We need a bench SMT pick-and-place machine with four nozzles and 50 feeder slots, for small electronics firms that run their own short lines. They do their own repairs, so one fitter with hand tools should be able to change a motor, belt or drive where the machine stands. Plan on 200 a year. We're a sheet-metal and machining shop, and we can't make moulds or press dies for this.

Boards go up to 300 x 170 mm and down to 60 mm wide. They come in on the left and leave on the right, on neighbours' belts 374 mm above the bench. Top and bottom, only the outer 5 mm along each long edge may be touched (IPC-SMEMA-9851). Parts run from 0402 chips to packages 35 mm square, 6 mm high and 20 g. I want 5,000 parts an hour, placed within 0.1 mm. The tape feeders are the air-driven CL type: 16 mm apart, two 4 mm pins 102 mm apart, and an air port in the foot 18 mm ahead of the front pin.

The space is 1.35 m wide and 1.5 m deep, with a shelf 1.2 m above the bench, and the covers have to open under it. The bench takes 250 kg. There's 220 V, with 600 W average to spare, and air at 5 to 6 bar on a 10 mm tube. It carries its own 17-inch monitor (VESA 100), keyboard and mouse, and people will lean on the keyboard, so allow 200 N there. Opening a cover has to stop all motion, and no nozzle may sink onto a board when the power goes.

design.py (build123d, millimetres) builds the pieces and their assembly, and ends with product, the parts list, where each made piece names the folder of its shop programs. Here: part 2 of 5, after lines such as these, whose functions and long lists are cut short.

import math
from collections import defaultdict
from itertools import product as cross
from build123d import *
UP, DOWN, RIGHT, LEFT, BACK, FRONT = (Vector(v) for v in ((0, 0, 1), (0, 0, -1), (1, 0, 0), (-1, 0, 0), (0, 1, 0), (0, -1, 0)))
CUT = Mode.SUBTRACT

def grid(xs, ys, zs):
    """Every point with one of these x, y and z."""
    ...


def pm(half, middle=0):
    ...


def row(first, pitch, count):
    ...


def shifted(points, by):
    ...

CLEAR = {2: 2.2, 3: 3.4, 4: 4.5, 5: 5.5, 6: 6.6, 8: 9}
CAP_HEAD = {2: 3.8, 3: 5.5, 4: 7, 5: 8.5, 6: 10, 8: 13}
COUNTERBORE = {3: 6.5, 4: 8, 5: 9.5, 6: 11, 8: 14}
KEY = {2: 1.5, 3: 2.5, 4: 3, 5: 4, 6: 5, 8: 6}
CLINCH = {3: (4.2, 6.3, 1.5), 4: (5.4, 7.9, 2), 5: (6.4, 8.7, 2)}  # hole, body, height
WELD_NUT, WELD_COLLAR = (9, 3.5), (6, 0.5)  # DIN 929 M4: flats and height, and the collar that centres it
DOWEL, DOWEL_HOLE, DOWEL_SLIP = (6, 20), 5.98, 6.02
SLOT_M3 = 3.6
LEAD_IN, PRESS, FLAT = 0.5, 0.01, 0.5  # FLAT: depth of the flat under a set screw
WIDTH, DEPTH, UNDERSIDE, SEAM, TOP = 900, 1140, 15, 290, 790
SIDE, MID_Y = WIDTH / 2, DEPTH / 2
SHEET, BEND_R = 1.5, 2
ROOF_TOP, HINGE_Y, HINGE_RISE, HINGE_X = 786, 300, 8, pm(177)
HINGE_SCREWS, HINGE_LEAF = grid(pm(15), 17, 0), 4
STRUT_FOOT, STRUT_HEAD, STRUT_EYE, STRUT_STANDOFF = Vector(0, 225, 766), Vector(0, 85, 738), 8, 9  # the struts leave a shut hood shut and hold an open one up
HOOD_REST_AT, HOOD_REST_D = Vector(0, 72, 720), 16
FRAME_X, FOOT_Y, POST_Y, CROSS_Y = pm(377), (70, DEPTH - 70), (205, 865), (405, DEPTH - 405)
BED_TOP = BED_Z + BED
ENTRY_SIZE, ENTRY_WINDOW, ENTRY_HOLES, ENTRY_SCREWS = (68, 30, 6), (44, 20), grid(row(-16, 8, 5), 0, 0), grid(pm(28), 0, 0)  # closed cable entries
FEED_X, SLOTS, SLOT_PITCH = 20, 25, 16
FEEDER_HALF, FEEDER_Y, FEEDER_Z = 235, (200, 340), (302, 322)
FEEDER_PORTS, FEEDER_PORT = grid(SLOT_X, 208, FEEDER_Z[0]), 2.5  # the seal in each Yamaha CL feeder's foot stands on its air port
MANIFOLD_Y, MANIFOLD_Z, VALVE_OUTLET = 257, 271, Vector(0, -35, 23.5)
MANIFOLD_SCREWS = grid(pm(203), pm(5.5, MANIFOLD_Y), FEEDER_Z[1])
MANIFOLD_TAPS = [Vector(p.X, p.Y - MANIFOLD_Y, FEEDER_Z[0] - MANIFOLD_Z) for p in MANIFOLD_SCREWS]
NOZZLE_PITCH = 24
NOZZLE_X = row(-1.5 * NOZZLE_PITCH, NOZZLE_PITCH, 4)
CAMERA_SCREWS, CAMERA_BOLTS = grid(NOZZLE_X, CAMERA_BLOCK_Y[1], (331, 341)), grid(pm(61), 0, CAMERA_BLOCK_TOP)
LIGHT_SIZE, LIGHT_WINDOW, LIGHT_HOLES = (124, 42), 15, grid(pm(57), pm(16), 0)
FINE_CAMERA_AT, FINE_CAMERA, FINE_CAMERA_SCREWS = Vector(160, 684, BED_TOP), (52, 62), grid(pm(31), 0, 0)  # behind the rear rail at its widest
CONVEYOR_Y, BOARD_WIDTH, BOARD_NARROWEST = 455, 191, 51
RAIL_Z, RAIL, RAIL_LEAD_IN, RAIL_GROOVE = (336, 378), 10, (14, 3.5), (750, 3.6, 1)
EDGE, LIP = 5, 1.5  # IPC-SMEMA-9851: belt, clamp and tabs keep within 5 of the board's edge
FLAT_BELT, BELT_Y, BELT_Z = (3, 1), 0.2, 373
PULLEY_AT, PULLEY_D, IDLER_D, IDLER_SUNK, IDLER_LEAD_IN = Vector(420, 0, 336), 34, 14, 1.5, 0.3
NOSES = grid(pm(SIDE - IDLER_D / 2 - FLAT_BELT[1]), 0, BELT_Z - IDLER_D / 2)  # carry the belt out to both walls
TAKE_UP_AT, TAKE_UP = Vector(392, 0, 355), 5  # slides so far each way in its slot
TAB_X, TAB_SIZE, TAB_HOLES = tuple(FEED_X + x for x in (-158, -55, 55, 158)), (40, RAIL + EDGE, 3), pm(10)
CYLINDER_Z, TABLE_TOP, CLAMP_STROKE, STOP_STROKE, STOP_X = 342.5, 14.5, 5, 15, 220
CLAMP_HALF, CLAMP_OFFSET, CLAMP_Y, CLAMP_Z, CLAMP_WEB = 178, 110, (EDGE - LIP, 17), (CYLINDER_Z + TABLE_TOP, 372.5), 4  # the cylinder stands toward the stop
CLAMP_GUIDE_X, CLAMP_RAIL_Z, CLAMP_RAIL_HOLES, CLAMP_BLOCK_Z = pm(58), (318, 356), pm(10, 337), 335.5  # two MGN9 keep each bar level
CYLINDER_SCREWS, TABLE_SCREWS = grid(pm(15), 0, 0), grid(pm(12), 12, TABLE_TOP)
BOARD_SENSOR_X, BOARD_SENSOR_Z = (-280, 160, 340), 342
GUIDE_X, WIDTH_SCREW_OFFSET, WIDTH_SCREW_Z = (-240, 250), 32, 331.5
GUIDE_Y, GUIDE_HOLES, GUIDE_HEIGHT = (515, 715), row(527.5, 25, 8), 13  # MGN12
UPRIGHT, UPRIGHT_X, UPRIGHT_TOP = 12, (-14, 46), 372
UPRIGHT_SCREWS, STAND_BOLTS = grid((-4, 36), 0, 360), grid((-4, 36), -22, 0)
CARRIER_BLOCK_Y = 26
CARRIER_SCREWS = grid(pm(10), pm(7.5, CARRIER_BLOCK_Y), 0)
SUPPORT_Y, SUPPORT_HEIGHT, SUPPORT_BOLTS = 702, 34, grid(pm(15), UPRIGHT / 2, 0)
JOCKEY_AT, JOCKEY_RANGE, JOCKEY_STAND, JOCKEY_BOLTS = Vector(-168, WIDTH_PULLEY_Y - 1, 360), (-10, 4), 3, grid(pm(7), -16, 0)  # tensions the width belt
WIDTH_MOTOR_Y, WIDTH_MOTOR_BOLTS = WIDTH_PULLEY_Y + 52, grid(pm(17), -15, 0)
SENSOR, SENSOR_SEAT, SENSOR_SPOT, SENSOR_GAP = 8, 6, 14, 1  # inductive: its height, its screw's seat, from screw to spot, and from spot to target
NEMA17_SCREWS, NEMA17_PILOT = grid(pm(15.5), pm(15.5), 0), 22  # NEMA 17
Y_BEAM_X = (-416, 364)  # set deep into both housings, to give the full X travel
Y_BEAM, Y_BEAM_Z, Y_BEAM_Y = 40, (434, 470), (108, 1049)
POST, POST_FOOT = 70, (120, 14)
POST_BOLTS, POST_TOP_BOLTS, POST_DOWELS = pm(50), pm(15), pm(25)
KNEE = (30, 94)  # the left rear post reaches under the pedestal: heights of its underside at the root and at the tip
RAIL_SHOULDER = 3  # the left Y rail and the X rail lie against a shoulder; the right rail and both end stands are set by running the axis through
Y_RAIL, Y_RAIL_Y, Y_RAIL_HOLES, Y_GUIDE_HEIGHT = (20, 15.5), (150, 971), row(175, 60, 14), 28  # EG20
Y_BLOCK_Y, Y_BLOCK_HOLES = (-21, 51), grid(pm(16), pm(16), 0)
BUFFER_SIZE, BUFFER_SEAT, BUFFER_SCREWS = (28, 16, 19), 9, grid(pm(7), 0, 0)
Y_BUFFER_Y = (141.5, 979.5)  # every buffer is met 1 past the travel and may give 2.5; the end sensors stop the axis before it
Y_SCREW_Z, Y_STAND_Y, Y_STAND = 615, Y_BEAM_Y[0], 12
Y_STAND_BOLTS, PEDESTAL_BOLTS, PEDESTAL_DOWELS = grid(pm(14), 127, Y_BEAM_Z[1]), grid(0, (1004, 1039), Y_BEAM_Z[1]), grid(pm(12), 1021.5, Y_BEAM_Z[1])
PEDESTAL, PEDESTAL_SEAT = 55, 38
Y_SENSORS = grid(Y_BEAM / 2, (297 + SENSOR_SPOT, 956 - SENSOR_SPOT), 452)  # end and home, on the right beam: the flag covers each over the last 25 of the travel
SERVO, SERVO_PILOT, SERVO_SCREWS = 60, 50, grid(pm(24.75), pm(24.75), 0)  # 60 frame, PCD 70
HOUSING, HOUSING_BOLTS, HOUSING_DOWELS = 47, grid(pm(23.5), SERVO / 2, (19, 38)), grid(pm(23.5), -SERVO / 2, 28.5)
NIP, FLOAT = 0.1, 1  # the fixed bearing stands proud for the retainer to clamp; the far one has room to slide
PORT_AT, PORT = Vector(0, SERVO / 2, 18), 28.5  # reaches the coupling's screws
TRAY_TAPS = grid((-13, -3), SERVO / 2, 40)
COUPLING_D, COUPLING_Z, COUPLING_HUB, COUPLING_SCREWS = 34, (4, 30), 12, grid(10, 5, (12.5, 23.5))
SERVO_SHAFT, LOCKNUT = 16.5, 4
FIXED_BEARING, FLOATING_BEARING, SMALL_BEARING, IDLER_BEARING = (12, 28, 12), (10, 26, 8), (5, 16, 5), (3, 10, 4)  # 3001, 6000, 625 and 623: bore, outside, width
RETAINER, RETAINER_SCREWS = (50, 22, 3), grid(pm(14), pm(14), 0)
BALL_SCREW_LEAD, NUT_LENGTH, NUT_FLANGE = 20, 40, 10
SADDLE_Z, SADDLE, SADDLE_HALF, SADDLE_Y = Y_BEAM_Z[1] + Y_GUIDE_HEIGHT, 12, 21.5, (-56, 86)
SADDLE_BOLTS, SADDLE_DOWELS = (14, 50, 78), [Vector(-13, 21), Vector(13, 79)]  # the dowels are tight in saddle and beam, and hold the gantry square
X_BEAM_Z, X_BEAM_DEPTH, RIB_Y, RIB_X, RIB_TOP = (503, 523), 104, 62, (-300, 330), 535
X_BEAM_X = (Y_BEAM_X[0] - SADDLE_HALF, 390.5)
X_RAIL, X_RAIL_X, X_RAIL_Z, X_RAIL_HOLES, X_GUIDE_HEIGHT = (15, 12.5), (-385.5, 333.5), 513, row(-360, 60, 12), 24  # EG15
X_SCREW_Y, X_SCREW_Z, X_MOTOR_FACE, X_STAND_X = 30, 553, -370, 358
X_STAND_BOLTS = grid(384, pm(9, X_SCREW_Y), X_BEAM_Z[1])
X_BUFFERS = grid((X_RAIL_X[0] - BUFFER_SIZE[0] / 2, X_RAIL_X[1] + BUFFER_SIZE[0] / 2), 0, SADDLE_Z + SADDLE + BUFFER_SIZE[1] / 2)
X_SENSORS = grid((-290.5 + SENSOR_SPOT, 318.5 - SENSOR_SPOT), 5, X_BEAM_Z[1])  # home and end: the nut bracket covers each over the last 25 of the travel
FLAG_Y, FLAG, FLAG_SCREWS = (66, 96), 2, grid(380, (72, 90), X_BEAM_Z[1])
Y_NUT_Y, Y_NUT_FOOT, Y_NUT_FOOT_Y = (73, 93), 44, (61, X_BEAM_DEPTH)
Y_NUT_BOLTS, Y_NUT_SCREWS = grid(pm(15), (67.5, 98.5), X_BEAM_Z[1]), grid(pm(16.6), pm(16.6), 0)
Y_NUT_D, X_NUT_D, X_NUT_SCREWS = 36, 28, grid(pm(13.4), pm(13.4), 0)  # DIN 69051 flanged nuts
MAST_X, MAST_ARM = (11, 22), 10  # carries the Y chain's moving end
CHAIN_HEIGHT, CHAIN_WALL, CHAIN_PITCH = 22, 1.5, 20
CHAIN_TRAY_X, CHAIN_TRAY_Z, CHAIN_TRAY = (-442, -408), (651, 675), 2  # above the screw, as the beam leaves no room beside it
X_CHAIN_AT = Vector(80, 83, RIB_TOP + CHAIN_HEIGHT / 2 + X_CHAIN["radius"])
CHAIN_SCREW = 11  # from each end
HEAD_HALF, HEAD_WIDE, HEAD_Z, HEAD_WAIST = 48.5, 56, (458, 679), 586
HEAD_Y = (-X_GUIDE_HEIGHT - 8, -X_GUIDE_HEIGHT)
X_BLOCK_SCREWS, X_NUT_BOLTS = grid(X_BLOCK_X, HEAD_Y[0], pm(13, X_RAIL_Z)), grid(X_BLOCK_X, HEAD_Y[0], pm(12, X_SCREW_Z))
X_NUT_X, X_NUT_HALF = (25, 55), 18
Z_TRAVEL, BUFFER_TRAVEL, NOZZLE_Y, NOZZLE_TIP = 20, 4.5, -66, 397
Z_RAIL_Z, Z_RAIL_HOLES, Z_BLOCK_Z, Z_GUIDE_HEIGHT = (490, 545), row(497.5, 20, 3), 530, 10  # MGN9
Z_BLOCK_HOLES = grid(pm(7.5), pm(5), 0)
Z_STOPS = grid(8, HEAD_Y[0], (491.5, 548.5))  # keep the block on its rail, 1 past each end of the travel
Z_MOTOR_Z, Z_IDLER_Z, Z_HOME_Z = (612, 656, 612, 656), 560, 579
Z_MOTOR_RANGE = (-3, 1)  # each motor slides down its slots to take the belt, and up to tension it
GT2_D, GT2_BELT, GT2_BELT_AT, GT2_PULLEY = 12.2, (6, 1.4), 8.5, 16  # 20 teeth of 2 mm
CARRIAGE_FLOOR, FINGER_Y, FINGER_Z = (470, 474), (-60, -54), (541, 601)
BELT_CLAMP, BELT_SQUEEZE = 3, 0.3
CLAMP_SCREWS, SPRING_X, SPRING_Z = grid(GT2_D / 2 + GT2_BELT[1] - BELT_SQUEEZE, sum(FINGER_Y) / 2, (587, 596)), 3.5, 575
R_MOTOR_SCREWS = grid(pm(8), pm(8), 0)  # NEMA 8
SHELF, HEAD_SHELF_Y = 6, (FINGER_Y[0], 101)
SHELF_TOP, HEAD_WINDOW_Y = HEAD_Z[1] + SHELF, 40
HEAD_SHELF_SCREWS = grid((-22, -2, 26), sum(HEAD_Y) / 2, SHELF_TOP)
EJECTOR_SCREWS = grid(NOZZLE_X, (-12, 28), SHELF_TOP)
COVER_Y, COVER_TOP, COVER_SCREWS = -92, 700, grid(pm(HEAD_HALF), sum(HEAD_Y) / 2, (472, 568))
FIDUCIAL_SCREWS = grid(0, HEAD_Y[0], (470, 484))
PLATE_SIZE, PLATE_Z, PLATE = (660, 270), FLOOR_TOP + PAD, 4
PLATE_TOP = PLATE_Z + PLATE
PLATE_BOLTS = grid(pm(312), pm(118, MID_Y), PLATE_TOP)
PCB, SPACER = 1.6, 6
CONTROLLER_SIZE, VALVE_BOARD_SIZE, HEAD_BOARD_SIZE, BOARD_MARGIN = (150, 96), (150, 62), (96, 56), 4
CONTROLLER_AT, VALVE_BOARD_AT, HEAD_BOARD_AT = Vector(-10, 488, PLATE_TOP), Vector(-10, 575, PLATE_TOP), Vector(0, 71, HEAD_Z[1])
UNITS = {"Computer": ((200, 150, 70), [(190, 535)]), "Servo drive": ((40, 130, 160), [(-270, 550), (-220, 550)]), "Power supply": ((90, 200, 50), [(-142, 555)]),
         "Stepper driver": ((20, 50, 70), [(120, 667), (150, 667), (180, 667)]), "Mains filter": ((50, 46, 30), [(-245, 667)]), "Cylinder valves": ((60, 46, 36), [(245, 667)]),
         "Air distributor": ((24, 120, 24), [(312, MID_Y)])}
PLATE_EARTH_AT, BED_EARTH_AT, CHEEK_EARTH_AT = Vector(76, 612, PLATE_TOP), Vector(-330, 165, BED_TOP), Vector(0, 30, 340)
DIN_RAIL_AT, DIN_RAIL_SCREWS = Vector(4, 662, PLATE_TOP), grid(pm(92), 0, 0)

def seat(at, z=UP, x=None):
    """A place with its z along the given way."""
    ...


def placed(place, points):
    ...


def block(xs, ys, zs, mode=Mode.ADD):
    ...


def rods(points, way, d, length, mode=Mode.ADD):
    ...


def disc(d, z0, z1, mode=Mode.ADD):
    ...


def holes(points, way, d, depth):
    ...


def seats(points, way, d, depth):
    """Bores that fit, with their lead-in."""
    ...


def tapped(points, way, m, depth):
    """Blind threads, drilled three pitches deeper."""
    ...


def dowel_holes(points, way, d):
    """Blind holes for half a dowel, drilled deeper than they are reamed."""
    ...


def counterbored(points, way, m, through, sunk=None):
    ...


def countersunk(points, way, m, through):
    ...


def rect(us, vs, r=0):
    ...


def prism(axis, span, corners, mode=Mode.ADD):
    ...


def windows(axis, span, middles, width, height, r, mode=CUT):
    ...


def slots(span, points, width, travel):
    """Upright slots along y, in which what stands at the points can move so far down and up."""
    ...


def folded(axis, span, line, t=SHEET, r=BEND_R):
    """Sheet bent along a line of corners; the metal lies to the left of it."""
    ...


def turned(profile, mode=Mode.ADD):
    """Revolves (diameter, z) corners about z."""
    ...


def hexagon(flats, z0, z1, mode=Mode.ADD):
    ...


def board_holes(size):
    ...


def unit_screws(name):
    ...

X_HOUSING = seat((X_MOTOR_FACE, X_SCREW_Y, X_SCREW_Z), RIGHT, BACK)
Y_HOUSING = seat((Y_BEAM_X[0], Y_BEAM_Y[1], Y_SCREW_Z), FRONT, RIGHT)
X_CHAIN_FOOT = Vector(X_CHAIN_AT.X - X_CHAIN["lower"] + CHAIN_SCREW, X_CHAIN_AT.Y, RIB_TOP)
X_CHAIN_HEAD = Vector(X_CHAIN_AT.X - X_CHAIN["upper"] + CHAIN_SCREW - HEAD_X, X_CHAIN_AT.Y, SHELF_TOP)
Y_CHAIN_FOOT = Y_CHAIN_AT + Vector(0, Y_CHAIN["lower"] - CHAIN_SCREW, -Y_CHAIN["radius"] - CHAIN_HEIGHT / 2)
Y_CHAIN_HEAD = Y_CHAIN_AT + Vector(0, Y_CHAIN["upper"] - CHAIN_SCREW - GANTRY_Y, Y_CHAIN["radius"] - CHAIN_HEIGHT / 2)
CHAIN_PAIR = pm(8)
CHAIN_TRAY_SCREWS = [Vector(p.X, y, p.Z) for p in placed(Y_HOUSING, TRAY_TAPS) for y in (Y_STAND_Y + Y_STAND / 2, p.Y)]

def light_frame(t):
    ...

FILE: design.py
def make_light_board():
    return light_frame(PCB)


def make_diffuser():
    return light_frame(2)


def make_light_cover():
    with BuildPart() as part:
        windows("z", (0, SHEET), [(0, 0)], *LIGHT_SIZE, 2, Mode.ADD)
        windows("z", (0, SHEET), [(0, 0)], 4 * NOZZLE_PITCH + 4, 30, 3)
        holes(LIGHT_HOLES, UP, CLEAR[3], SHEET)
    return part.part


# Conveyor

def conveyor_rail(fixed):
    """The fixed rail has the board on its +y side; the moving one is its mirror image, without the sensors and the stop."""
    (low, top), guides, room, (run, flare) = RAIL_Z, [FEED_X + x for x in CLAMP_GUIDE_X], IDLER_D + 1, RAIL_LEAD_IN
    lobes = [c for x in guides for c in ((x - 8, low, 8), (x - 8, CLAMP_RAIL_Z[0], 2), (x + 8, CLAMP_RAIL_Z[0], 2), (x + 8, low, 8))]
    (left, right), under = pm(22, PULLEY_AT.X), PULLEY_AT.Z - 22
    with BuildPart() as part:
        prism("y", (-RAIL, 0), [(-SIDE, low), *lobes, (left, low, 8), (left, under, 3), (right, under, 3), (SIDE, low), (SIDE, top), (-SIDE, top)])
        block(pm(NOSES[1].X - 10), (0, BELT_Y + FLAT_BELT[0]), (BELT_Z - 4, BELT_Z))  # the belt's ledge
        for end in (-1, 1):
            prism("z", (NOSES[0].Z + room / 2, top), [(end * (SIDE - run), 0), (end * SIDE, 0), (end * SIDE, -flare)], CUT)
        windows("y", (-IDLER_SUNK, 0), [(x, NOSES[0].Z) for x in pm(SIDE)], 2 * (SIDE - NOSES[1].X) + room, room, 6)
        windows("y", (-IDLER_SUNK, 0), [(TAKE_UP_AT.X, TAKE_UP_AT.Z)], room, room + 2 * TAKE_UP, 6)
        slots((-RAIL, 0), [TAKE_UP_AT], SLOT_M3, pm(TAKE_UP))
        windows("y", (-RAIL, RAIL_GROOVE[2] - RAIL), [(0, NOSES[0].Z)], *RAIL_GROOVE[:2], 1.6)
        seats([PULLEY_AT + FRONT * RAIL], BACK, NEMA17_PILOT + 0.1, RAIL)
        counterbored(placed(seat(PULLEY_AT, BACK), NEMA17_SCREWS), FRONT, 3, RAIL)
        holes(NOSES + grid(guides, 0, CLAMP_RAIL_HOLES), FRONT, 3, RAIL)
        holes([p for x in GUIDE_X for p in shifted(UPRIGHT_SCREWS, RIGHT * x)], FRONT, 4, RAIL)
        holes([p for x in (FEED_X + CLAMP_OFFSET, STOP_X)[:1 + fixed] for p in shifted(CYLINDER_SCREWS, (x, 0, CYLINDER_Z))], FRONT, 3, RAIL)
        tapped(grid([x + d for x in TAB_X for d in TAB_HOLES], -RAIL / 2, top), DOWN, 3, 7)
        if fixed:
            holes(grid(BOARD_SENSOR_X, 0, BOARD_SENSOR_Z), FRONT, 3, RAIL)
        else:
            mirror(about=Plane.XZ, mode=Mode.REPLACE)
    return part.part


def make_front_rail():
    return conveyor_rail(True)


def make_rear_rail():
    return conveyor_rail(False)


def make_rail_stand():
    with BuildPart() as part:
        prism("x", UPRIGHT_X, [(0, BED_TOP), (0, UPRIGHT_TOP), (-UPRIGHT, UPRIGHT_TOP), (-UPRIGHT, BED_TOP + 10), (-30, BED_TOP + 10), (-30, BED_TOP)])
        holes(UPRIGHT_SCREWS, FRONT, CLEAR[4], UPRIGHT)
        holes(shifted(STAND_BOLTS, UP * BED_TOP), UP, CLEAR[5], 10)
        seats([(WIDTH_SCREW_OFFSET, 0, WIDTH_SCREW_Z)], FRONT, SMALL_BEARING[1] - PRESS, SMALL_BEARING[2])
        holes([(WIDTH_SCREW_OFFSET, 0, WIDTH_SCREW_Z)], FRONT, 13, UPRIGHT)
    return part.part


def make_rail_carrier():
    low = BED_TOP + GUIDE_HEIGHT
    with BuildPart() as part:
        block(UPRIGHT_X, (0, UPRIGHT), (low, UPRIGHT_TOP))
        block(pm(-UPRIGHT_X[0]), (0, CARRIER_BLOCK_Y + 16), (low, low + 8))
        holes(UPRIGHT_SCREWS, BACK, CLEAR[4], UPRIGHT)
        holes(shifted(CARRIER_SCREWS, UP * low), UP, CLEAR[3], 8)
        seats([(WIDTH_SCREW_OFFSET, UPRIGHT, WIDTH_SCREW_Z)], FRONT, 10.2, UPRIGHT)
        holes(grid(pm(8, WIDTH_SCREW_OFFSET), 0, WIDTH_SCREW_Z), BACK, 3, UPRIGHT)
    return part.part


def make_screw_support():
    with BuildPart() as part:
        block(pm(21), (0, UPRIGHT), (BED_TOP, BED_TOP + SUPPORT_HEIGHT))
        seats([(0, 0, WIDTH_SCREW_Z)], BACK, SMALL_BEARING[1] - PRESS, SMALL_BEARING[2])
        holes([(0, 0, WIDTH_SCREW_Z)], BACK, 13, UPRIGHT)
        holes(shifted(SUPPORT_BOLTS, UP * BED_TOP), UP, CLEAR[4], SUPPORT_HEIGHT)
    return part.part


def make_width_motor_mount():
    with BuildPart() as part:
        prism("x", pm(24), [(3, BED_TOP), (3, WIDTH_SCREW_Z + 22), (-3, WIDTH_SCREW_Z + 22), (-3, BED_TOP + 2.5), (-22, BED_TOP + 2.5), (-22, BED_TOP)])
        seats([(0, 3, WIDTH_SCREW_Z)], FRONT, NEMA17_PILOT + 0.1, 6)
        holes(placed(seat((0, 3, WIDTH_SCREW_Z), BACK), NEMA17_SCREWS), FRONT, CLEAR[3], 6)
        holes(shifted(WIDTH_MOTOR_BOLTS, UP * BED_TOP), UP, CLEAR[4], 2.5)
    return part.part


def make_jockey_stand():
    with BuildPart() as part:
        folded("x", pm(13), [(-22, BED_TOP), (0, BED_TOP), (0, JOCKEY_AT.Z + JOCKEY_RANGE[1] + 7)], JOCKEY_STAND)
        slots((-JOCKEY_STAND, 0), [UP * JOCKEY_AT.Z], SLOT_M3, JOCKEY_RANGE)
        holes(shifted(JOCKEY_BOLTS, UP * BED_TOP), UP, CLEAR[4], JOCKEY_STAND)
    return part.part


def make_belt_pulley():
    flange_d, land = PULLEY_D + 1.6, FLAT_BELT[0]
    with BuildPart() as part:
        turned([(5, 0), (PULLEY_D, 0), (PULLEY_D, land), (flange_d, land), (flange_d, 6), (16, 6), (16, 12.5), (15, 13), (5, 13)])
        holes([(0, 8, 9.5)], FRONT, 3, 8)
    return part.part


def make_belt_idler():
    flange_d, seat_d, width = IDLER_D + 1.6, IDLER_BEARING[1] - PRESS, IDLER_BEARING[2]
    with BuildPart() as part:
        turned([(seat_d + 2 * IDLER_LEAD_IN, 0), (IDLER_D, 0), (IDLER_D, width + 0.5), (flange_d, width + 0.5), (flange_d, width + 1.5), (8, width + 1.5), (8, width), (seat_d, width), (seat_d, IDLER_LEAD_IN)])
    return part.part


def make_board_tab():
    length, width, t = TAB_SIZE
    with BuildPart() as part:
        prism("z", (0, t), rect(pm(length / 2), (-RAIL, width - RAIL), 2))
        countersunk(grid(TAB_HOLES, -RAIL / 2, t), DOWN, 3, t)
    return part.part


def make_clamp_bar():
    """Its lip lifts the board's edge off the belt against the tabs; the rest lies 13 under the board. One bar serves both rails."""
    (near, far), (low, top), foot = CLAMP_Y, CLAMP_Z, CLAMP_BLOCK_Z - 10
    legs = [c for x in CLAMP_GUIDE_X for c in ((x - 11, low, 5), (x - 11, foot, 2), (x + 11, foot, 2), (x + 11, low, 5))]
    with BuildPart() as part:
        prism("y", CLAMP_Y, [(-CLAMP_HALF, low), *legs, (CLAMP_HALF, low), (CLAMP_HALF, top), (-CLAMP_HALF, top)])
        block(pm(CLAMP_HALF), (near + LIP, far), (low + CLAMP_WEB, top), CUT)
        block(pm(CLAMP_HALF), (near, Z_GUIDE_HEIGHT), (foot, low), CUT)
        holes([p for x in CLAMP_GUIDE_X for p in placed(seat((x, far, CLAMP_BLOCK_Z), FRONT), Z_BLOCK_HOLES)], FRONT, CLEAR[3], far - Z_GUIDE_HEIGHT)
        holes([p for x in pm(CLAMP_OFFSET) for p in shifted(TABLE_SCREWS, (x, 0, CYLINDER_Z))], UP, CLEAR[3], CLAMP_WEB)
        holes(grid(pm(BOARD_SENSOR_X[1] - FEED_X), 9, low), UP, 5, CLAMP_WEB)  # the board sensor looks through
    return part.part


def make_stop_pin():
    with BuildPart() as part:
        turned([(3.4, 0), (10, 0), (10, 6), (9, 6.5), (6.5, 6.5), (6.5, 3), (3.4, 3)])
    return part.part


# Y axis

def post(knee):
    (length, foot), top, reach = POST_FOOT, Y_BEAM_Z[0] - BED_TOP, Y_BEAM_Y[1] - POST_Y[1]
    half = [(length / 2, 0), (length / 2, foot), (POST / 2, foot, 8), (POST / 2, top)]
    rear = half[:3] + [(POST / 2, KNEE[0], 8), (reach, KNEE[1], 3), (reach, top)] if knee else half
    with BuildPart() as part:
        prism("x", pm(Y_BEAM / 2), rear + [(-u, *rest) for u, *rest in half[::-1]])
        holes(grid(0, POST_BOLTS, 0), UP, CLEAR[8], foot)
        dowel_holes(grid(0, POST_DOWELS, 0), UP, DOWEL_SLIP)
        tapped(grid(0, POST_TOP_BOLTS, top), DOWN, 6, 14)
        dowel_holes([(0, 0, top)], DOWN, DOWEL_HOLE)
        if knee:
            holes([(0, POST_BOLTS[1], top)], DOWN, COUNTERBORE[8], top - foot - 8)  # reaches the rear bolt
            tapped([Vector(0, p.Y - POST_Y[1], top) for p in PEDESTAL_BOLTS], DOWN, 8, 17.5)
    return part.part


def make_post():
    return post(False)


def make_knee_post():
    return post(True)


def y_beam(driven):
    low, top = Y_BEAM_Z
    with BuildPart() as part:
        block(pm(Y_BEAM / 2), Y_BEAM_Y, Y_BEAM_Z)
        counterbored(grid(0, [y + d for y in POST_Y for d in POST_TOP_BOLTS], top), DOWN, 6, top - low, 12)
        holes(grid(0, POST_Y, top), DOWN, DOWEL_SLIP, top - low)
        tapped(grid(0, Y_RAIL_HOLES, top) + [p for y in Y_BUFFER_Y for p in shifted(BUFFER_SCREWS, (0, y, top))], DOWN, 5, 12)
        if driven:
            block((-Y_BEAM / 2, -Y_RAIL[0] / 2), Y_RAIL_Y, (top, top + RAIL_SHOULDER))
            tapped(Y_STAND_BOLTS, DOWN, 5, 12)
            holes(PEDESTAL_BOLTS, DOWN, CLEAR[8], top - low)
            holes(PEDESTAL_DOWELS, DOWN, DOWEL_HOLE, top - low)
        else:
            tapped(Y_SENSORS, LEFT, 3, 7)
    return part.part


def make_left_y_beam():
    return y_beam(True)


def make_right_y_beam():
    return y_beam(False)


def make_y_end_stand():
    low, top, rear, toe = Y_BEAM_Z[1], Y_SCREW_Z + SERVO / 2, Y_STAND_Y + Y_STAND, Y_STAND_BOLTS[0].Y + 6
    with BuildPart() as part:
        prism("y", (Y_STAND_Y, rear), [(-20, low), (20, low), (20, top, 3), (-20, top, 3)])
        block(pm(20), (rear, toe), (low, low + 10))
        seats([(0, rear, Y_SCREW_Z)], FRONT, FLOATING_BEARING[1], FLOATING_BEARING[2] + FLOAT)
        holes([(0, Y_STAND_Y, Y_SCREW_Z)], BACK, 22, Y_STAND)
        holes(Y_STAND_BOLTS, UP, CLEAR[5], 10)
        tapped(shifted(CHAIN_TRAY_SCREWS[::2], LEFT * Y_BEAM_X[0]), DOWN, 3, 8)
    return part.part


def make_pedestal():
    low, top, ys = Y_BEAM_Z[1], Y_SCREW_Z - SERVO / 2, (Y_BEAM_Y[1] - PEDESTAL, Y_BEAM_Y[1])
    on_top = lambda points: [Vector(p.X - Y_BEAM_X[0], p.Y, top) for p in placed(Y_HOUSING, points)]
    with BuildPart() as part:
        block(pm(SERVO / 2), ys, (low, top))
        counterbored(shifted(PEDESTAL_BOLTS, UP * (top - low)), DOWN, 8, top - low, top - low - PEDESTAL_SEAT)
        dowel_holes(PEDESTAL_DOWELS, UP, DOWEL_SLIP)
        tapped(on_top(HOUSING_BOLTS), DOWN, 5, 12)
        dowel_holes(on_top(HOUSING_DOWELS), DOWN, DOWEL_HOLE)
    return part.part


def make_motor_housing():
    (_, seat_d, width), end = FIXED_BEARING, HOUSING - NIP
    with BuildPart() as part:
        block(pm(SERVO / 2), pm(SERVO / 2), (0, end))
        seats([(0, 0, 0)], UP, SERVO_PILOT, 3.5)
        disc(COUPLING_D + 2, 0, HOUSING - width - 2, CUT)
        disc(24, 0, end, CUT)
        seats([(0, 0, end)], DOWN, seat_d, width - NIP)
        holes([PORT_AT], FRONT, PORT, SERVO / 2)
        tapped(TRAY_TAPS, FRONT, 3, 8)
        counterbored(HOUSING_BOLTS, FRONT, 5, SERVO, 10)
        dowel_holes(HOUSING_DOWELS, BACK, DOWEL_SLIP)
        tapped(SERVO_SCREWS, UP, 5, 10.5)
        tapped(shifted(RETAINER_SCREWS, UP * end), DOWN, 3, 8)
    return part.part


def make_retainer():
    outside, bore, t = RETAINER
    with BuildPart() as part:
        turned(rect((bore, outside), (0, t)))
        countersunk(shifted(RETAINER_SCREWS, UP * t), DOWN, 3, t)
    return part.part


def make_chain_tray():
    (outer, inner), (low, top) = CHAIN_TRAY_X, CHAIN_TRAY_Z
    with BuildPart() as part:
        folded("y", (Y_STAND_Y, CHAIN_TRAY_SCREWS[1].Y + 6), [(outer, top), (outer, low), (inner, low)], CHAIN_TRAY)
        holes(shifted(CHAIN_TRAY_SCREWS, UP * SPACER), UP, CLEAR[3], CHAIN_TRAY)
        holes(shifted(grid(CHAIN_PAIR, 0, 0), Y_CHAIN_FOOT), DOWN, CLINCH[3][0], CHAIN_TRAY)
    return part.part


# Gantry

def make_saddle():
    with BuildPart() as part:
        block(pm(SADDLE_HALF), SADDLE_Y, (0, SADDLE))
        counterbored([p for y in Y_BLOCK_Y for p in shifted(Y_BLOCK_HOLES, (0, y, SADDLE))], DOWN, 5, SADDLE)
        holes(grid(0, SADDLE_BOLTS, 0), UP, 5, SADDLE)
        holes(SADDLE_DOWELS, UP, DOWEL_HOLE, SADDLE)
    return part.part

def make_x_beam():
    (low, top), lap, between = X_BEAM_Z, SADDLE_Z + SADDLE, (Y_BEAM_X[0] + SADDLE_HALF, Y_BEAM_X[1] - SADDLE_HALF)
    with BuildPart() as part:
        block(X_BEAM_X, (0, X_BEAM_DEPTH), (lap, top))
        block(between, (0, X_BEAM_DEPTH), (low, lap))
        block(between, (-RAIL_SHOULDER, 0), (low, X_RAIL_Z - X_RAIL[0] / 2))
        block(RIB_X, (RIB_Y, X_BEAM_DEPTH), (top, RIB_TOP))
        holes(grid(row(-260, 60, 5) + row(100, 60, 4), X_CHAIN_AT.Y, RIB_TOP), DOWN, 28, RIB_TOP - low)
        counterbored(grid(Y_BEAM_X, SADDLE_BOLTS, top), DOWN, 5, top - lap)
        holes([p for x in Y_BEAM_X for p in shifted(SADDLE_DOWELS, (x, 0, top))], DOWN, DOWEL_HOLE, top - lap)
        tapped(grid(X_RAIL_HOLES, 0, X_RAIL_Z), BACK, 4, 11)
        tapped([p for at in X_BUFFERS for p in shifted(BUFFER_SCREWS, at)], BACK, 5, 12)
        tapped([Vector(p.X, p.Y, top) for p in placed(X_HOUSING, HOUSING_BOLTS)], DOWN, 5, 12)
        dowel_holes(placed(X_HOUSING, HOUSING_DOWELS), DOWN, DOWEL_HOLE)
        holes(X_STAND_BOLTS, DOWN, 5, top - lap)
        holes(shifted(Y_NUT_BOLTS, RIGHT * Y_BEAM_X[0]), DOWN, 6, top - lap)
        tapped(X_SENSORS, DOWN, 3, 6)
        tapped(FLAG_SCREWS + shifted(grid(0, CHAIN_PAIR, 0), X_CHAIN_FOOT), DOWN, 3, 8)
    return part.part


def make_sensor_flag():
    top, face = X_BEAM_Z[1], Y_BEAM_X[1] + Y_SENSORS[0].X + SENSOR + SENSOR_GAP
    with BuildPart() as part:
        folded("y", FLAG_Y, [(FLAG_SCREWS[0].X - 8, top), (face, top), (face, Y_SENSORS[0].Z - 7)], FLAG)
        holes(FLAG_SCREWS, UP, CLEAR[3], FLAG)
    return part.part


def make_y_nut_bracket():
    (front, rear), low, shoulder, top = Y_NUT_Y, X_BEAM_Z[1], Y_SCREW_Z + 26, Y_CHAIN_HEAD.Z
    with BuildPart() as part:
        prism("y", Y_NUT_Y, [(-22, low), (MAST_X[1], low), (MAST_X[1], top), (-24, top), (-24, top - MAST_ARM),
                             (MAST_X[0], top - MAST_ARM, 8), (MAST_X[0], shoulder, 8), (-22, shoulder)])
        block(pm(22), Y_NUT_FOOT_Y, (low, low + Y_NUT_FOOT))
        seats([(0, front, Y_SCREW_Z)], BACK, Y_NUT_D + 0.1, rear - front)
        holes(placed(seat((0, front, Y_SCREW_Z), BACK), Y_NUT_SCREWS), BACK, 5, rear - front)
        holes(Y_NUT_BOLTS, UP, CLEAR[6], Y_NUT_FOOT)
        holes(shifted(grid(CHAIN_PAIR, 0, 0), Y_CHAIN_HEAD - RIGHT * Y_BEAM_X[0]), DOWN, 3, MAST_ARM)
    return part.part


def make_x_end_stand():
    low, end, back, top = X_BEAM_Z[1], X_BEAM_X[1], X_STAND_X + 12, X_SCREW_Z + 17
    with BuildPart() as part:
        prism("y", pm(20, X_SCREW_Y), [(X_STAND_X, low), (end, low), (end, low + 10), (back + 6, low + 10, 5), (back, low + 17, 5), (back, top), (X_STAND_X, top)])
        seats([(X_STAND_X, X_SCREW_Y, X_SCREW_Z)], RIGHT, FLOATING_BEARING[1], FLOATING_BEARING[2] + FLOAT)
        holes([(X_STAND_X, X_SCREW_Y, X_SCREW_Z)], RIGHT, 22, 12)
        holes(X_STAND_BOLTS, UP, CLEAR[5], 10)
    return part.part


# Head

def make_head_plate():
    (front, rear), (low, top), t = HEAD_Y, HEAD_Z, HEAD_Y[1] - HEAD_Y[0]
    half = [(HEAD_HALF, low, 2), (HEAD_HALF, HEAD_WAIST - 6, 6), (HEAD_WIDE, HEAD_WAIST, 2), (HEAD_WIDE, top)]
    with BuildPart() as part:
        prism("y", HEAD_Y, half + [(-u, *rest) for u, *rest in half[::-1]])
        counterbored(X_BLOCK_SCREWS + X_NUT_BOLTS, BACK, 4, t, 4.2)
        holes(grid(NOZZLE_X, front, Z_RAIL_HOLES + (Z_IDLER_Z, Z_HOME_Z)) + [p + RIGHT * x for x in NOZZLE_X for p in Z_STOPS], BACK, 3, t)
        counterbored(FIDUCIAL_SCREWS, BACK, 3, t)
        for x, z in zip(NOZZLE_X, Z_MOTOR_Z):
            slots(HEAD_Y, [Vector(x, front, z)], NEMA17_PILOT + 0.2, Z_MOTOR_RANGE)
            slots(HEAD_Y, placed(seat((x, front, z), BACK), NEMA17_SCREWS), SLOT_M3, Z_MOTOR_RANGE)
        tapped([Vector(p.X, p.Y, top) for p in HEAD_SHELF_SCREWS], DOWN, 3, 6)
        tapped(COVER_SCREWS[:2], RIGHT, 3, 6)
        tapped(COVER_SCREWS[2:], LEFT, 3, 6)
    return part.part


def make_x_nut_bracket():
    (left, right), rear = X_NUT_X, HEAD_Y[1]
    with BuildPart() as part:
        prism("z", pm(X_NUT_HALF, X_SCREW_Z), [(-32, rear), (right, rear), (right, X_SCREW_Y + 22), (left, X_SCREW_Y + 22), (left, rear + 14, 6), (-32, rear + 14)])
        seats([(right, X_SCREW_Y, X_SCREW_Z)], LEFT, X_NUT_D + 0.1, right - left)
        tapped(placed(seat((right, X_SCREW_Y, X_SCREW_Z), RIGHT), X_NUT_SCREWS), LEFT, 4, 12.5)
        tapped([Vector(p.X, rear, p.Z) for p in X_NUT_BOLTS], BACK, 4, 9.5)
    return part.part


def make_z_carriage():
    back, (floor_low, floor_top), (finger_front, finger_rear), (bridge, top) = HEAD_Y[0] - Z_GUIDE_HEIGHT, CARRIAGE_FLOOR, FINGER_Y, FINGER_Z
    wall, belt_x, belt_front = back - 5, GT2_D / 2, HEAD_Y[0] - 1 - GT2_BELT_AT - GT2_BELT[0] - 0.5
    with BuildPart() as part:
        prism("x", pm(10.5), [(back, floor_low), (back, bridge + 6), (finger_rear, bridge + 6, 3), (finger_rear, top - 10, 3), (back + 1, top - 10), (back + 1, top), (finger_front, top),
                              (finger_front, bridge), (wall, bridge, 3), (wall, floor_top, 3), (NOZZLE_Y - 10.5, floor_top), (NOZZLE_Y - 10.5, floor_low)])
        block((-10.5, -3), (finger_front, back + 1), (bridge + 10, top), CUT)
        block((CLAMP_SCREWS[0].X, 10.5), (finger_front, back + 1), (bridge + 10, top), CUT)
        block((belt_x, 10.5), (belt_front, back + 1), (top - 14, top), CUT)
        holes(placed(seat((0, back, Z_BLOCK_Z), FRONT), Z_BLOCK_HOLES), FRONT, CLEAR[3], 5)
        holes([(0, NOZZLE_Y, floor_top)], DOWN, 15.1, floor_top - floor_low)
        holes(shifted(R_MOTOR_SCREWS, (0, NOZZLE_Y, floor_low)), UP, CLEAR[2], floor_top - floor_low)
        holes(CLAMP_SCREWS, LEFT, 3, 10.5)
        holes([(SPRING_X, finger_front, SPRING_Z)], BACK, 3, finger_rear - finger_front)
    return part.part


def make_belt_clamp():
    x = CLAMP_SCREWS[0].X
    with BuildPart() as part:
        prism("x", (x, x + BELT_CLAMP), [(FINGER_Y[0] - 2, 582, 1), (-52, 582, 1), (-52, 591, 1), (-41, 591, 1), (-41, FINGER_Z[1], 1), (FINGER_Y[0] - 2, FINGER_Z[1], 1)])
        holes(CLAMP_SCREWS, RIGHT, CLEAR[3], BELT_CLAMP)
    return part.part


def make_head_shelf():
    with BuildPart() as part:
        prism("z", (HEAD_Z[1], SHELF_TOP), rect(pm(HEAD_BOARD_SIZE[0] / 2), HEAD_SHELF_Y, 3))
        windows("z", (HEAD_Z[1], SHELF_TOP), [(0, HEAD_WINDOW_Y)], 76, 12, 5.5)  # cable way
        holes(HEAD_SHELF_SCREWS, DOWN, CLEAR[3], SHELF)
        holes(EJECTOR_SCREWS + shifted(grid(0, CHAIN_PAIR, 0), X_CHAIN_HEAD) + shifted(board_holes(HEAD_BOARD_SIZE), HEAD_BOARD_AT + UP * SHELF), DOWN, 3, SHELF)
        tapped(grid([x + SPRING_X for x in NOZZLE_X], HEAD_SHELF_Y[0], HEAD_Z[1] + SHELF / 2), BACK, 3, 7)
    return part.part


def make_head_cover():
    half, low, lip, gap = HEAD_HALF + SHEET, HEAD_Z[0], HEAD_Z[0] + 18, BEND_R + 2 * SHEET
    with BuildPart() as part:
        folded("z", (lip + 3, COVER_TOP), [(-half, HEAD_Y[1]), (-half, COVER_Y), (half, COVER_Y), (half, HEAD_Y[1])])
        for x in (-half, HEAD_HALF):
            prism("x", (x, x + SHEET), [(HEAD_Y[1], low), (HEAD_Y[1], lip + 3), (COVER_Y + 10, lip + 3), (COVER_Y + 20, low)])
        folded("x", pm(half - gap), [(COVER_Y, lip + 4), (COVER_Y, lip), (COVER_Y + 10, low)])
        block(pm(half), (HEAD_Y[0] - 5, HEAD_Y[1]), (HEAD_WAIST - 10, COVER_TOP), CUT)
        windows("y", (COVER_Y, COVER_Y + SHEET), list(cross(pm(24), (637, 667))), 32, 15, 4)
        holes(grid(row(-30, 12, 6), COVER_Y, (503, 532, 607)), BACK, 6, SHEET)
        holes(shifted(COVER_SCREWS[:2], LEFT * SHEET), RIGHT, CLEAR[3], 2 * half)
    return part.part


# Electrics

def make_electrics_plate():
    with BuildPart() as part:
        windows("z", (PLATE_Z, PLATE_TOP), [(0, MID_Y)], *PLATE_SIZE, 4, Mode.ADD)
        holes(PLATE_BOLTS, DOWN, CLEAR[8], PLATE)
        holes([p for name in UNITS for p in unit_screws(name)] + shifted(DIN_RAIL_SCREWS, DIN_RAIL_AT) + [PLATE_EARTH_AT], DOWN, 4, PLATE)
        holes(shifted(board_holes(CONTROLLER_SIZE), CONTROLLER_AT) + shifted(board_holes(VALVE_BOARD_SIZE), VALVE_BOARD_AT), DOWN, 3, PLATE)
    return part.part


def bare_board(size):
    with BuildPart() as part:
        windows("z", (0, PCB), [(0, 0)], *size, 2, Mode.ADD)
        holes(board_holes(size), UP, 3.2, PCB)
    return part.part


def make_controller_board():
    return bare_board(CONTROLLER_SIZE)


def make_valve_board():
    return bare_board(VALVE_BOARD_SIZE)


def make_head_board():
    return bare_board(HEAD_BOARD_SIZE)


# Standard parts

def make_cap_screw(m, length):
    with BuildPart() as part:
        turned([(0, -length), (m - 0.5, -length), (m, 0.25 - length), (m, 0), (CAP_HEAD[m], 0), (CAP_HEAD[m], 0.9 * m), (0.9 * CAP_HEAD[m], m), (0, m)])
        hexagon(KEY[m], 0.45 * m, m, CUT)
    return part.part


def make_button_screw(m, length):
    with BuildPart() as part:
        turned([(0, -length), (m - 0.5, -length), (m, 0.25 - length), (m, 0), (1.9 * m, 0), (1.9 * m, 0.1 * m), (1.5 * m, 0.38 * m), (0.9 * m, 0.55 * m), (0, 0.55 * m)])
        hexagon({3: 2, 4: 2.5, 5: 3}[m], 0.2 * m, m, CUT)
    return part.part


def make_flat_screw(m, length):
    with BuildPart() as part:
        turned([(0, -length), (m - 0.5, -length), (m, 0.25 - length), (m, -0.62 * m), (2.24 * m, 0), (0, 0)])
        hexagon(2, -1.2, 0, CUT)
    return part.part


def make_set_screw(m, length):
    with BuildPart() as part:
        turned([(0, -length), (m - 0.7, -length), (m, 0.35 - length), (m, 0), (0, 0)])
        hexagon(m / 2, -m / 2, 0, CUT)
    return part.part


def make_ring(bore, outside, height):
    with BuildPart() as part:
        turned(rect((bore, outside), (0, height)))
    return part.part


def make_nut(m, flats, height):
    with BuildPart() as part:
        hexagon(flats, 0, height)
        disc(m, 0, height, CUT)
    return part.part


def make_weld_nut():
    (flats, height), (collar, sunk) = WELD_NUT, WELD_COLLAR
    with BuildPart() as part:
        hexagon(flats, 0, height)
        disc(collar, -sunk, 0)
        disc(4, -sunk, height, CUT)
    return part.part


def make_clinch_nut(m):
    shank, body, height = CLINCH[m]
    with BuildPart() as part:
        turned([(m, -0.9), (shank, -0.9), (shank, 0), (body, 0), (body, height), (m, height)])
    return part.part


def make_insert_nut():
    with BuildPart() as part:
        add(make_nut(3, 5.5, 2.4))
        turned([(3, 2.4), (5.2, 2.4), (4.4, 4), (3, 4)])
    return part.part


def make_locknut():
    with BuildPart() as part:
        turned(rect((12, 22), (0, LOCKNUT)))
        with Locations((0, 0, LOCKNUT / 2)):
            with PolarLocations(11, 4):
                Box(4, 3, LOCKNUT, mode=CUT)
    return part.part


def make_port_plug():
    ribs = [c for z in (-2, -5) for c in ((PORT - 1, z), (PORT + 0.6, z), (PORT + 0.6, z - 1), (PORT - 1, z - 2.5))]
    with BuildPart() as part:
        turned([(0, 1.5), (PORT + 3, 1.5), (PORT + 3, 0), (PORT - 1, 0), *ribs, (PORT - 4, -7.5), (PORT - 4, 0), (0, 0)])
    return part.part


def make_stud():
    with BuildPart() as part:
        disc(3, 0, 10)
    return part.part


def make_inner_ring(bore, outside, width):
    return make_ring(bore, round(bore + 0.32 * (outside - bore), 1), width)


def make_outer_ring(bore, outside, width):
    shield, race = round(bore + 0.32 * (outside - bore), 1) + 0.1, bore + 0.68 * (outside - bore)
    with BuildPart() as part:
        turned([(race, 0), (outside, 0), (outside, width), (race, width), (race, width - 0.3), (shield, width - 0.3), (shield, 0.3), (race, 0.3)])
    return part.part


def make_earth_lug():
    with BuildPart() as part:
        disc(9, 0, 1.5)
        block(pm(2.5), (0, 10), (0, 1.5))
        rods([(0, 9, 2.6)], BACK, 5, 8)
        disc(4.3, 0, 1.5, CUT)
    return part.part


def make_gland():
    with BuildPart() as part:
        turned([(9, -8), (16, -8), (16, 0), (15.2, 3.5), (15.2, 5.5), (21.2, 5.5), (21.2, 19), (15.2, 25), (9, 25)])
        hexagon(19, 0, 3.5)
        disc(9, 0, 4, CUT)
    return part.part


def make_foot():
    with BuildPart() as part:
        turned([(0, 0), (32, 0), (36, 2), (36, 7), (16, 7), (16, 52), (0, 52)])
        hexagon(24, 7, UNDERSIDE)
    return part.part


def make_grommet(hole, wall=SHEET):
    with BuildPart() as part:
        turned([(hole - 5, -wall - 2), (hole + 2, -wall - 2), (hole + 2, -wall), (hole, -wall), (hole, 0), (hole + 6, 0), (hole + 4, 2.5), (hole - 5, 2.5)])
    return part.part


def make_cable_entry():
    with BuildPart() as part:
        windows("z", (0, ENTRY_SIZE[2]), [(0, 0)], *ENTRY_SIZE[:2], 3, Mode.ADD)
        holes(ENTRY_HOLES, UP, 4, ENTRY_SIZE[2])
        holes(ENTRY_SCREWS, UP, CLEAR[4], ENTRY_SIZE[2])
    return part.part


# Guides, screws and motors

def rail_section(width, height, play=0):
    half = [(width / 2 + play, -play), (width / 2 + play, 0.5 * height), (0.42 * width + play, 0.62 * height), (width / 2 + play, 0.74 * height), (width / 2 + play, height + play)]
    return half + [(-u, v) for u, v in half[::-1]]


def make_guide_rail(width, height, ys, hole_ys, m, sunk):
    with BuildPart() as part:
        prism("y", ys, rail_section(width, height))
        holes(grid(0, hole_ys, 0), UP, CLEAR[m], height)
        holes(grid(0, hole_ys, height), DOWN, CAP_HEAD[m] + 0.5, sunk)
    return part.part


def make_guide_block(rail, size, clear, screws, m, depth, nipple=False):
    width, length, top = size
    with BuildPart() as part:
        block(pm(width / 2), pm(0.34 * length), (clear, top))
        block(pm(width / 2 - 0.5), pm(length / 2), (clear, top - 0.7))  # end caps with wipers
        prism("y", pm(length), rail_section(*rail, 0.02), CUT)
        holes(shifted(screws, UP * top), DOWN, m, depth)
        if nipple:
            rods([(0, -length / 2, top - 5)], FRONT, 6, 3)
            rods([(0, -length / 2, top - 5)], FRONT, 4, 9)
    return part.part


def shaft_flat(d, zs):
    block(pm(d / 2), (d / 2 - FLAT, d), zs, CUT)


def make_ball_screw(d, length):
    start, step = SERVO_SHAFT + 1, COUPLING_Z[1]
    grooves = [c for z in range(HOUSING + 14, length - 10, BALL_SCREW_LEAD // 2) for c in ((d, z - 2), (d - 2.4, z), (d, z + 2))]  # the ball track
    with BuildPart() as part:
        turned([(0, start), (10, start), (10, step), (12, step), (12, HOUSING), (d, HOUSING), *grooves, (d, length), (10.01, length), (10.01, length + 7.5), (9, length + 8), (0, length + 8)])
    return part.part


def make_ball_nut(d, body, flange_d, flats, screws, m):
    with BuildPart() as part:
        turned([(d + 0.06, NUT_FLANGE - NUT_LENGTH), (body, NUT_FLANGE - NUT_LENGTH), (body, 0), (flange_d, 0), (flange_d, NUT_FLANGE), (d + 0.06, NUT_FLANGE)])
        block(pm(flats[0] / 2), pm(flats[1] / 2), pm(NUT_LENGTH), Mode.INTERSECT)
        counterbored(shifted(screws, UP * NUT_FLANGE), DOWN, m, NUT_FLANGE)
    return part.part


def make_servo(length):
    with BuildPart() as part:
        windows("z", (-length, 0), [(0, 0)], SERVO, SERVO, 3, Mode.ADD)
        windows("z", (-length, -7), list(cross(pm(30), pm(30))), 21, 21, 5)
        block(pm(12), (0, SERVO / 2 + 8), (-length + 6, -length + 22))  # power and encoder sockets
        disc(SERVO_PILOT - 0.04, 0, 3)
        holes(SERVO_SCREWS, DOWN, CLEAR[5], 7)
        disc(14.06, -40, 3, CUT)
    return part.part


def make_shaft(d, z0, z1, bore=0):
    with BuildPart() as part:
        turned([(bore, z0), (d, z0), (d, z1 - 0.3), (d - 0.6, z1), (bore, z1)])
    return part.part


def make_motor_shaft(d, z0, z1):
    with BuildPart() as part:
        add(make_shaft(d, z0, z1))
        shaft_flat(d, (5, z1))
    return part.part


def make_stepper(side, length, pilot, screws, m):
    with BuildPart() as part:
        block(pm(side / 2), pm(side / 2), (-length, 0))
        chamfer(part.edges().filter_by(Axis.Z), side / 14)
        windows("z", (8 - length, -8), list(cross(pm(side / 2), pm(side / 2))), side / 5, side / 5, 1)
        disc(pilot - 0.04, 0, 1.5)
        holes(screws, DOWN, m, 5)
        disc(5.06, -length, 2, CUT)
    return part.part


def make_coupling():
    """Two slit hubs with a disc pack between them, as they sit in the motor housing."""
    (low, top), r = COUPLING_Z, COUPLING_D / 2
    with BuildPart() as part:
        disc(COUPLING_D - 2, low + COUPLING_HUB, top - COUPLING_HUB)
        disc(15, low, top, CUT)
        for bore, zs in ((14, (low, low + COUPLING_HUB)), (10, (top - COUPLING_HUB, top))):
            turned(rect((bore, COUPLING_D), zs))
            block((0, r), pm(0.5), zs, CUT)
        holes(COUPLING_SCREWS, BACK, 6, r)
        holes(COUPLING_SCREWS, FRONT, CLEAR[3], COUPLING_SCREWS[0].Y)
        holes(COUPLING_SCREWS, FRONT, 3, COUPLING_SCREWS[0].Y + r)
    return part.part


def make_small_coupling():
    with BuildPart() as part:
        turned(rect((5, 19), (0, 25)))
        holes(grid(0, 9.5, (5, 20)), FRONT, 3, 9.5)
    return part.part


def make_toothed_pulley():
    with BuildPart() as part:
        turned([(5, 0), (16, 0), (16, 8), (GT2_D, 8), (GT2_D, 15), (16, 15), (16, GT2_PULLEY), (5, GT2_PULLEY)])  # teeth
        holes([(0, 8, 4)], FRONT, 3, 8)
    return part.part


def make_idler_wheel():
    with BuildPart() as part:
        turned([(5.06, 8.3), (16, 8.3), (16, 9), (GT2_D, 9), (GT2_D, 16), (16, 16), (16, 16.7), (5.06, 16.7)])
    return part.part


def make_idler_sleeve():
    with BuildPart() as part:
        turned([(3.1, 0), (8, 0), (8, 8.2), (5, 8.2), (5, 18), (3.1, 18)])
    return part.part


def belt_loop(wheels):
    """The face inside a line that runs anticlockwise past each (middle, radius); a wheel of negative radius lies outside it."""
    runs = []
    for (a, ra), (b, rb) in zip(wheels, wheels[1:] + wheels[:1]):
        out = (b - a).normalized().rotate(Axis.Z, -math.degrees(math.acos((ra - rb) / (b - a).length)))
        runs.append((a + out * ra, b + out * rb))
    with BuildSketch() as sketch:
        with BuildLine():
            for (start, end), (onward, _) in zip(runs, runs[1:] + runs[:1]):
                Line(start, end)
                TangentArc(end, onward, tangent=end - start)
        make_face()
    return sketch.sketch


def make_belt(wheels, width, t):
    """Round wheels of (x, y, diameter); the belt's back runs on one of negative diameter."""
    with BuildPart() as part:
        for out, mode in ((t, Mode.ADD), (0, CUT)):
            extrude(belt_loop([(Vector(x, y), d / 2 + out - t * (d < 0)) for x, y, d in wheels]), width, dir=UP, mode=mode)
    return part.part


def make_z_belt(motor_z):
    return make_belt([(0, Z_IDLER_Z, GT2_D), (0, motor_z, GT2_D)], *GT2_BELT)


def make_width_belt():
    return make_belt([(x + WIDTH_SCREW_OFFSET, WIDTH_SCREW_Z, GT2_D) for x in GUIDE_X] + [(JOCKEY_AT.X, JOCKEY_AT.Z, GT2_D)], *GT2_BELT)


def make_conveyor_belt():
    return make_belt([(p.X, p.Z, d) for p, d in ((NOSES[0], IDLER_D), (TAKE_UP_AT, -IDLER_D), (PULLEY_AT, PULLEY_D), (NOSES[1], IDLER_D))], *FLAT_BELT)


def make_lead_screw():
    length = SUPPORT_Y - CONVEYOR_Y + RAIL
    with BuildPart() as part:
        turned([(0, -5), (5.005, -5), (5.005, 0), (8, 0), (8, length), (5.005, length), (5.005, length + 5), (5, length + 6), (5, length + 42), (0, length + 42)])
        shaft_flat(5, (length + 13, length + 42))
    return part.part


def make_lead_nut():
    with BuildPart() as part:
        turned([(8.06, -11.5), (10.1, -11.5), (10.1, 0), (22, 0), (22, 3.5), (8.06, 3.5)])
        holes(grid(pm(8), 0, 0), UP, CLEAR[3], 3.5)
    return part.part


def make_buffer():
    length, width, height = BUFFER_SIZE
    with BuildPart() as part:
        windows("z", (0, height), [(0, 0)], length, width, 2, Mode.ADD)
        counterbored(shifted(BUFFER_SCREWS, UP * height), DOWN, 5, height, height - BUFFER_SEAT)
    return part.part


def make_chain(width, lower, upper, radius):
    """The loop's middle is the origin, both runs go toward -x and the bend is about y."""
    outer, inner, w = radius + CHAIN_HEIGHT / 2, radius - CHAIN_HEIGHT / 2, CHAIN_WALL
    links = round(math.pi * radius / CHAIN_PITCH)
    band = lambda a, b: [(-lower, -a), (a, -a, a - 0.01), (a, a, a - 0.01), (-upper, a), (-upper, b), (b, b, b - 0.01), (b, -b, b - 0.01), (-lower, -b)]
    joints = [Pos(-x, 0, 0) * Rot(0, turn, 0) for run, turn in ((lower, 90), (upper, -90)) for x in range(0, run - CHAIN_PITCH, CHAIN_PITCH)] + [Rot(0, 180 * k / links - 90, 0) for k in range(1, links)]
    with BuildPart() as part:
        prism("y", pm(width / 2), band(outer, inner))
        prism("y", pm(width / 2 - w), band(outer - w, inner + w), CUT)
        with Locations(*[joint * Pos(outer, 0, 0) for joint in joints]):
            Box(1.3 * CHAIN_HEIGHT, 2 * width, 2, mode=CUT)
        for x, floor in ((CHAIN_SCREW - lower, -outer), (CHAIN_SCREW - upper, inner)):
            block((x - CHAIN_SCREW, x + 6), pm(width / 2 - w), (floor + w, floor + CHAIN_HEIGHT), CUT)  # open end links
            holes(grid(x, CHAIN_PAIR, floor), UP, CLEAR[3], w)
    return part.part


# Head

def make_spring():
    length = HEAD_Z[1] + SHELF / 2 - SPRING_Z
    with BuildPart() as part:
        turned([(3, 4), (4, 4), (4, length - 4), (3, length - 4)])
        for z, neck in ((0, (2, 4.5)), (length, (length - 4.5, length - 2))):
            rods([(0, -0.3, z)], BACK, 4.4, 0.6)
            block(pm(1.9), pm(0.3), neck)
            holes([(0, -0.3, z)], BACK, 3.05, 0.6)
    return part.part


def make_rotary_joint():
    with BuildPart() as part:
        turned([(5, 0), (9, 0), (9, 7), (10, 7), (10, 19), (7, 19), (7, 21), (9, 21), (9, 22), (4, 22), (4, 10), (2.5, 10), (2.5, 6), (5, 6)])
    return part.part


def make_nozzle_holder():
    with BuildPart() as part:
        turned([(9.06, 444), (17, 444), (17, 451), (11, 453), (11, 465), (5, 465), (5, 458), (2.5, 458), (2.5, 454), (9.06, 454)])
    return part.part


def make_holder_plunger():
    with BuildPart() as part:
        turned([(5, 426), (9, 426), (9, 433), (8, 434), (8, 436), (9, 437), (9, 449.5), (2.5, 449.5), (2.5, 436), (5, 436)])
    return part.part


def make_nozzle(tip, bore, stem):
    with BuildPart() as part:
        turned([(bore, NOZZLE_TIP), (tip, NOZZLE_TIP), (stem, 418), (stem, 424.5), (8, 424.5), (8, 426), (5, 426), (5, 436), (bore, 436)])
    return part.part


def make_ejector():
    with BuildPart() as part:
        block(pm(5), (-22, 34), (0, 14))
        block(pm(5), (-6, 22), (14, 23))  # suck and blow valves
        rods([(0, -22, 8)], FRONT, 8, 8)
        holes([(0, -30, 8)], BACK, 4, 6)
        rods([(-NOZZLE_PITCH / 2, 8, 7)], RIGHT, 10, NOZZLE_PITCH)  # the supply runs through the stack
        holes([(NOZZLE_PITCH / 2, 8, 7)], LEFT, 6, 6)
        holes(grid(0, (-12, 28), 0), UP, CLEAR[3], 14)
    return part.part


def make_fiducial_camera():
    with BuildPart() as part:
        block(pm(13), (0, 26), (463, 492))
        rods([(0, 13, 463)], DOWN, 24, 6)
        holes([(0, 13, 457)], UP, 12, 3)
        holes([Vector(0, 0, p.Z) for p in FIDUCIAL_SCREWS], BACK, 3, 6)
    return part.part


def make_home_sensor():
    with BuildPart() as part:
        prism("z", (0, SENSOR), rect(pm(4), (-5, SENSOR_SPOT + 4), 1))
        block(pm(4), (-5, 5), (SENSOR_SEAT, SENSOR), CUT)
        disc(3.2, 0, SENSOR, CUT)
    return part.part


def make_board_sensor():
    with BuildPart() as part:
        prism("z", (0, 12), rect(pm(4), (-8, 12), 1))
        disc(3.2, 0, 12, CUT)
    return part.part


# Bed

def make_row_camera():
    with BuildPart() as part:
        block(pm(11), pm(11), (325, 346))
        disc(14, 346, 363)
        disc(10, 362, 363, CUT)
        holes([Vector(0, 11, p.Z) for p in CAMERA_SCREWS[:2]], FRONT, 3, 5)
    return part.part


def make_fine_camera():
    side, height = FINE_CAMERA
    with BuildPart() as part:
        windows("z", (0, 4), [(0, 0)], side + 20, side, 3, Mode.ADD)
        windows("z", (4, height), [(0, 0)], side, side, 3, Mode.ADD)
        turned([(0, 6), (28, 6), (side - 4, height - 20), (side - 4, height), (0, height)], CUT)  # ring light
        disc(32, -30, 0)
        block(pm(14.5), pm(14.5), (-62, -30))
        holes(FINE_CAMERA_SCREWS, UP, CLEAR[4], 4)
    return part.part


def make_manifold():
    ear = MANIFOLD_SCREWS[-1].X
    with BuildPart() as part:
        block(pm(ear + 6), pm(11), pm(7))
        for x in pm(ear):
            block(pm(6, x), pm(11), (7, FEEDER_Z[0] - MANIFOLD_Z))
        for way in (LEFT, RIGHT):
            rods([way * (ear + 6)], way, 11, 14)
            holes([way * (ear + 20)], -way, 6, 12)
        holes(MANIFOLD_TAPS, DOWN, 4, 10)
    return part.part


def make_feeder_valve():
    with BuildPart() as part:
        half = [(6.5, -19), (6.5, -8), (4, -8), (4, 8), (7.5, 8), (7.5, 20), (3, 20), (3, 27)]
        prism("y", (-30, -11), half + [(-u, v) for u, v in half[::-1]])
        rods([VALVE_OUTLET], BACK, 6, 5)
        holes([VALVE_OUTLET], BACK, 4, 5)
    return part.part


def make_elbow():
    drop = MANIFOLD_Z + VALVE_OUTLET.Z - FEEDER_Z[0]
    with BuildPart() as part:
        disc(5, 0, 4)
        hexagon(8, -3, 0)
        disc(7, drop - 4, -3)
        rods([(0, 0, drop)], BACK, 8, 10)
        disc(FEEDER_PORT, drop - 1.5, 4, CUT)
        holes([(0, 0, drop)], BACK, 2, 10)
        holes([(0, 10, drop)], FRONT, 4, 7)
    return part.part


def make_cylinder_body(stroke):
    with BuildPart() as part:
        block(pm(20), (0, 20), (-5 - stroke, 10))
        holes(CYLINDER_SCREWS, BACK, CLEAR[3], 20)
        holes(grid(pm(6), 12, 10), DOWN, 4.06, stroke + 12)
    return part.part


def make_cylinder_table(stroke):
    with BuildPart() as part:
        block(pm(20), (6, 20), (10, TABLE_TOP))
        rods(grid(pm(6), 12, 10), DOWN, 4, stroke + 11)
        holes(TABLE_SCREWS, DOWN, 3, TABLE_TOP - 10)
    return part.part


def make_amplifier():
    with BuildPart() as part:
        prism("y", (-11, 0), rect(pm(10), pm(17.5), 2))
        holes(grid(0, 0, pm(10)), FRONT, CLEAR[3], 11)
        holes(grid(0, -11, pm(10)), BACK, 6, 4)
    return part.part

# Hoods

def make_hinge_leaf(way):
    with BuildPart() as part:
        prism("z", (-HINGE_RISE, HINGE_LEAF - HINGE_RISE), rect(pm(25), (7 * way, 25 * way), 1))
        for xs in [(-25, -10.1), (10.1, 25)] if way > 0 else [pm(10)]:
            rods([(xs[0], 0, 0)], RIGHT, 13, xs[1] - xs[0])
            block(xs, (1 * way, 8 * way), (-HINGE_RISE, HINGE_LEAF - HINGE_RISE))
        rods([(-20, 0, 0)], RIGHT, 5 if way > 0 else 5.1, 40, Mode.ADD if way > 0 else CUT)
        holes([Vector(p.X, p.Y * way, 0) for p in HINGE_SCREWS], DOWN, CLEAR[4], HINGE_RISE)
    return part.part


def strut_eye(z):
    rods([(-STRUT_EYE / 2, 0, z)], RIGHT, 14, STRUT_EYE)
    holes([(-STRUT_EYE / 2, 0, z)], RIGHT, 8.1, STRUT_EYE)


def make_strut_tube():
    end = (STRUT_HEAD - STRUT_FOOT).length - 16
    with BuildPart() as part:
        turned([(0, 5), (6, 5), (6, 10), (15, 10), (15, end), (6.06, end), (6.06, 16), (0, 16)])
        strut_eye(0)
    return part.part


def make_strut_rod():
    length = (STRUT_HEAD - STRUT_FOOT).length
    with BuildPart() as part:
        disc(6, 18, length - 5)
        strut_eye(length)
    return part.part


def make_hood_rest():
    with BuildPart() as part:
        turned([(4.2, 0), (HOOD_REST_D, 0), (HOOD_REST_D, 10), (8, 10), (8, 4), (4.2, 4)])
    return part.part
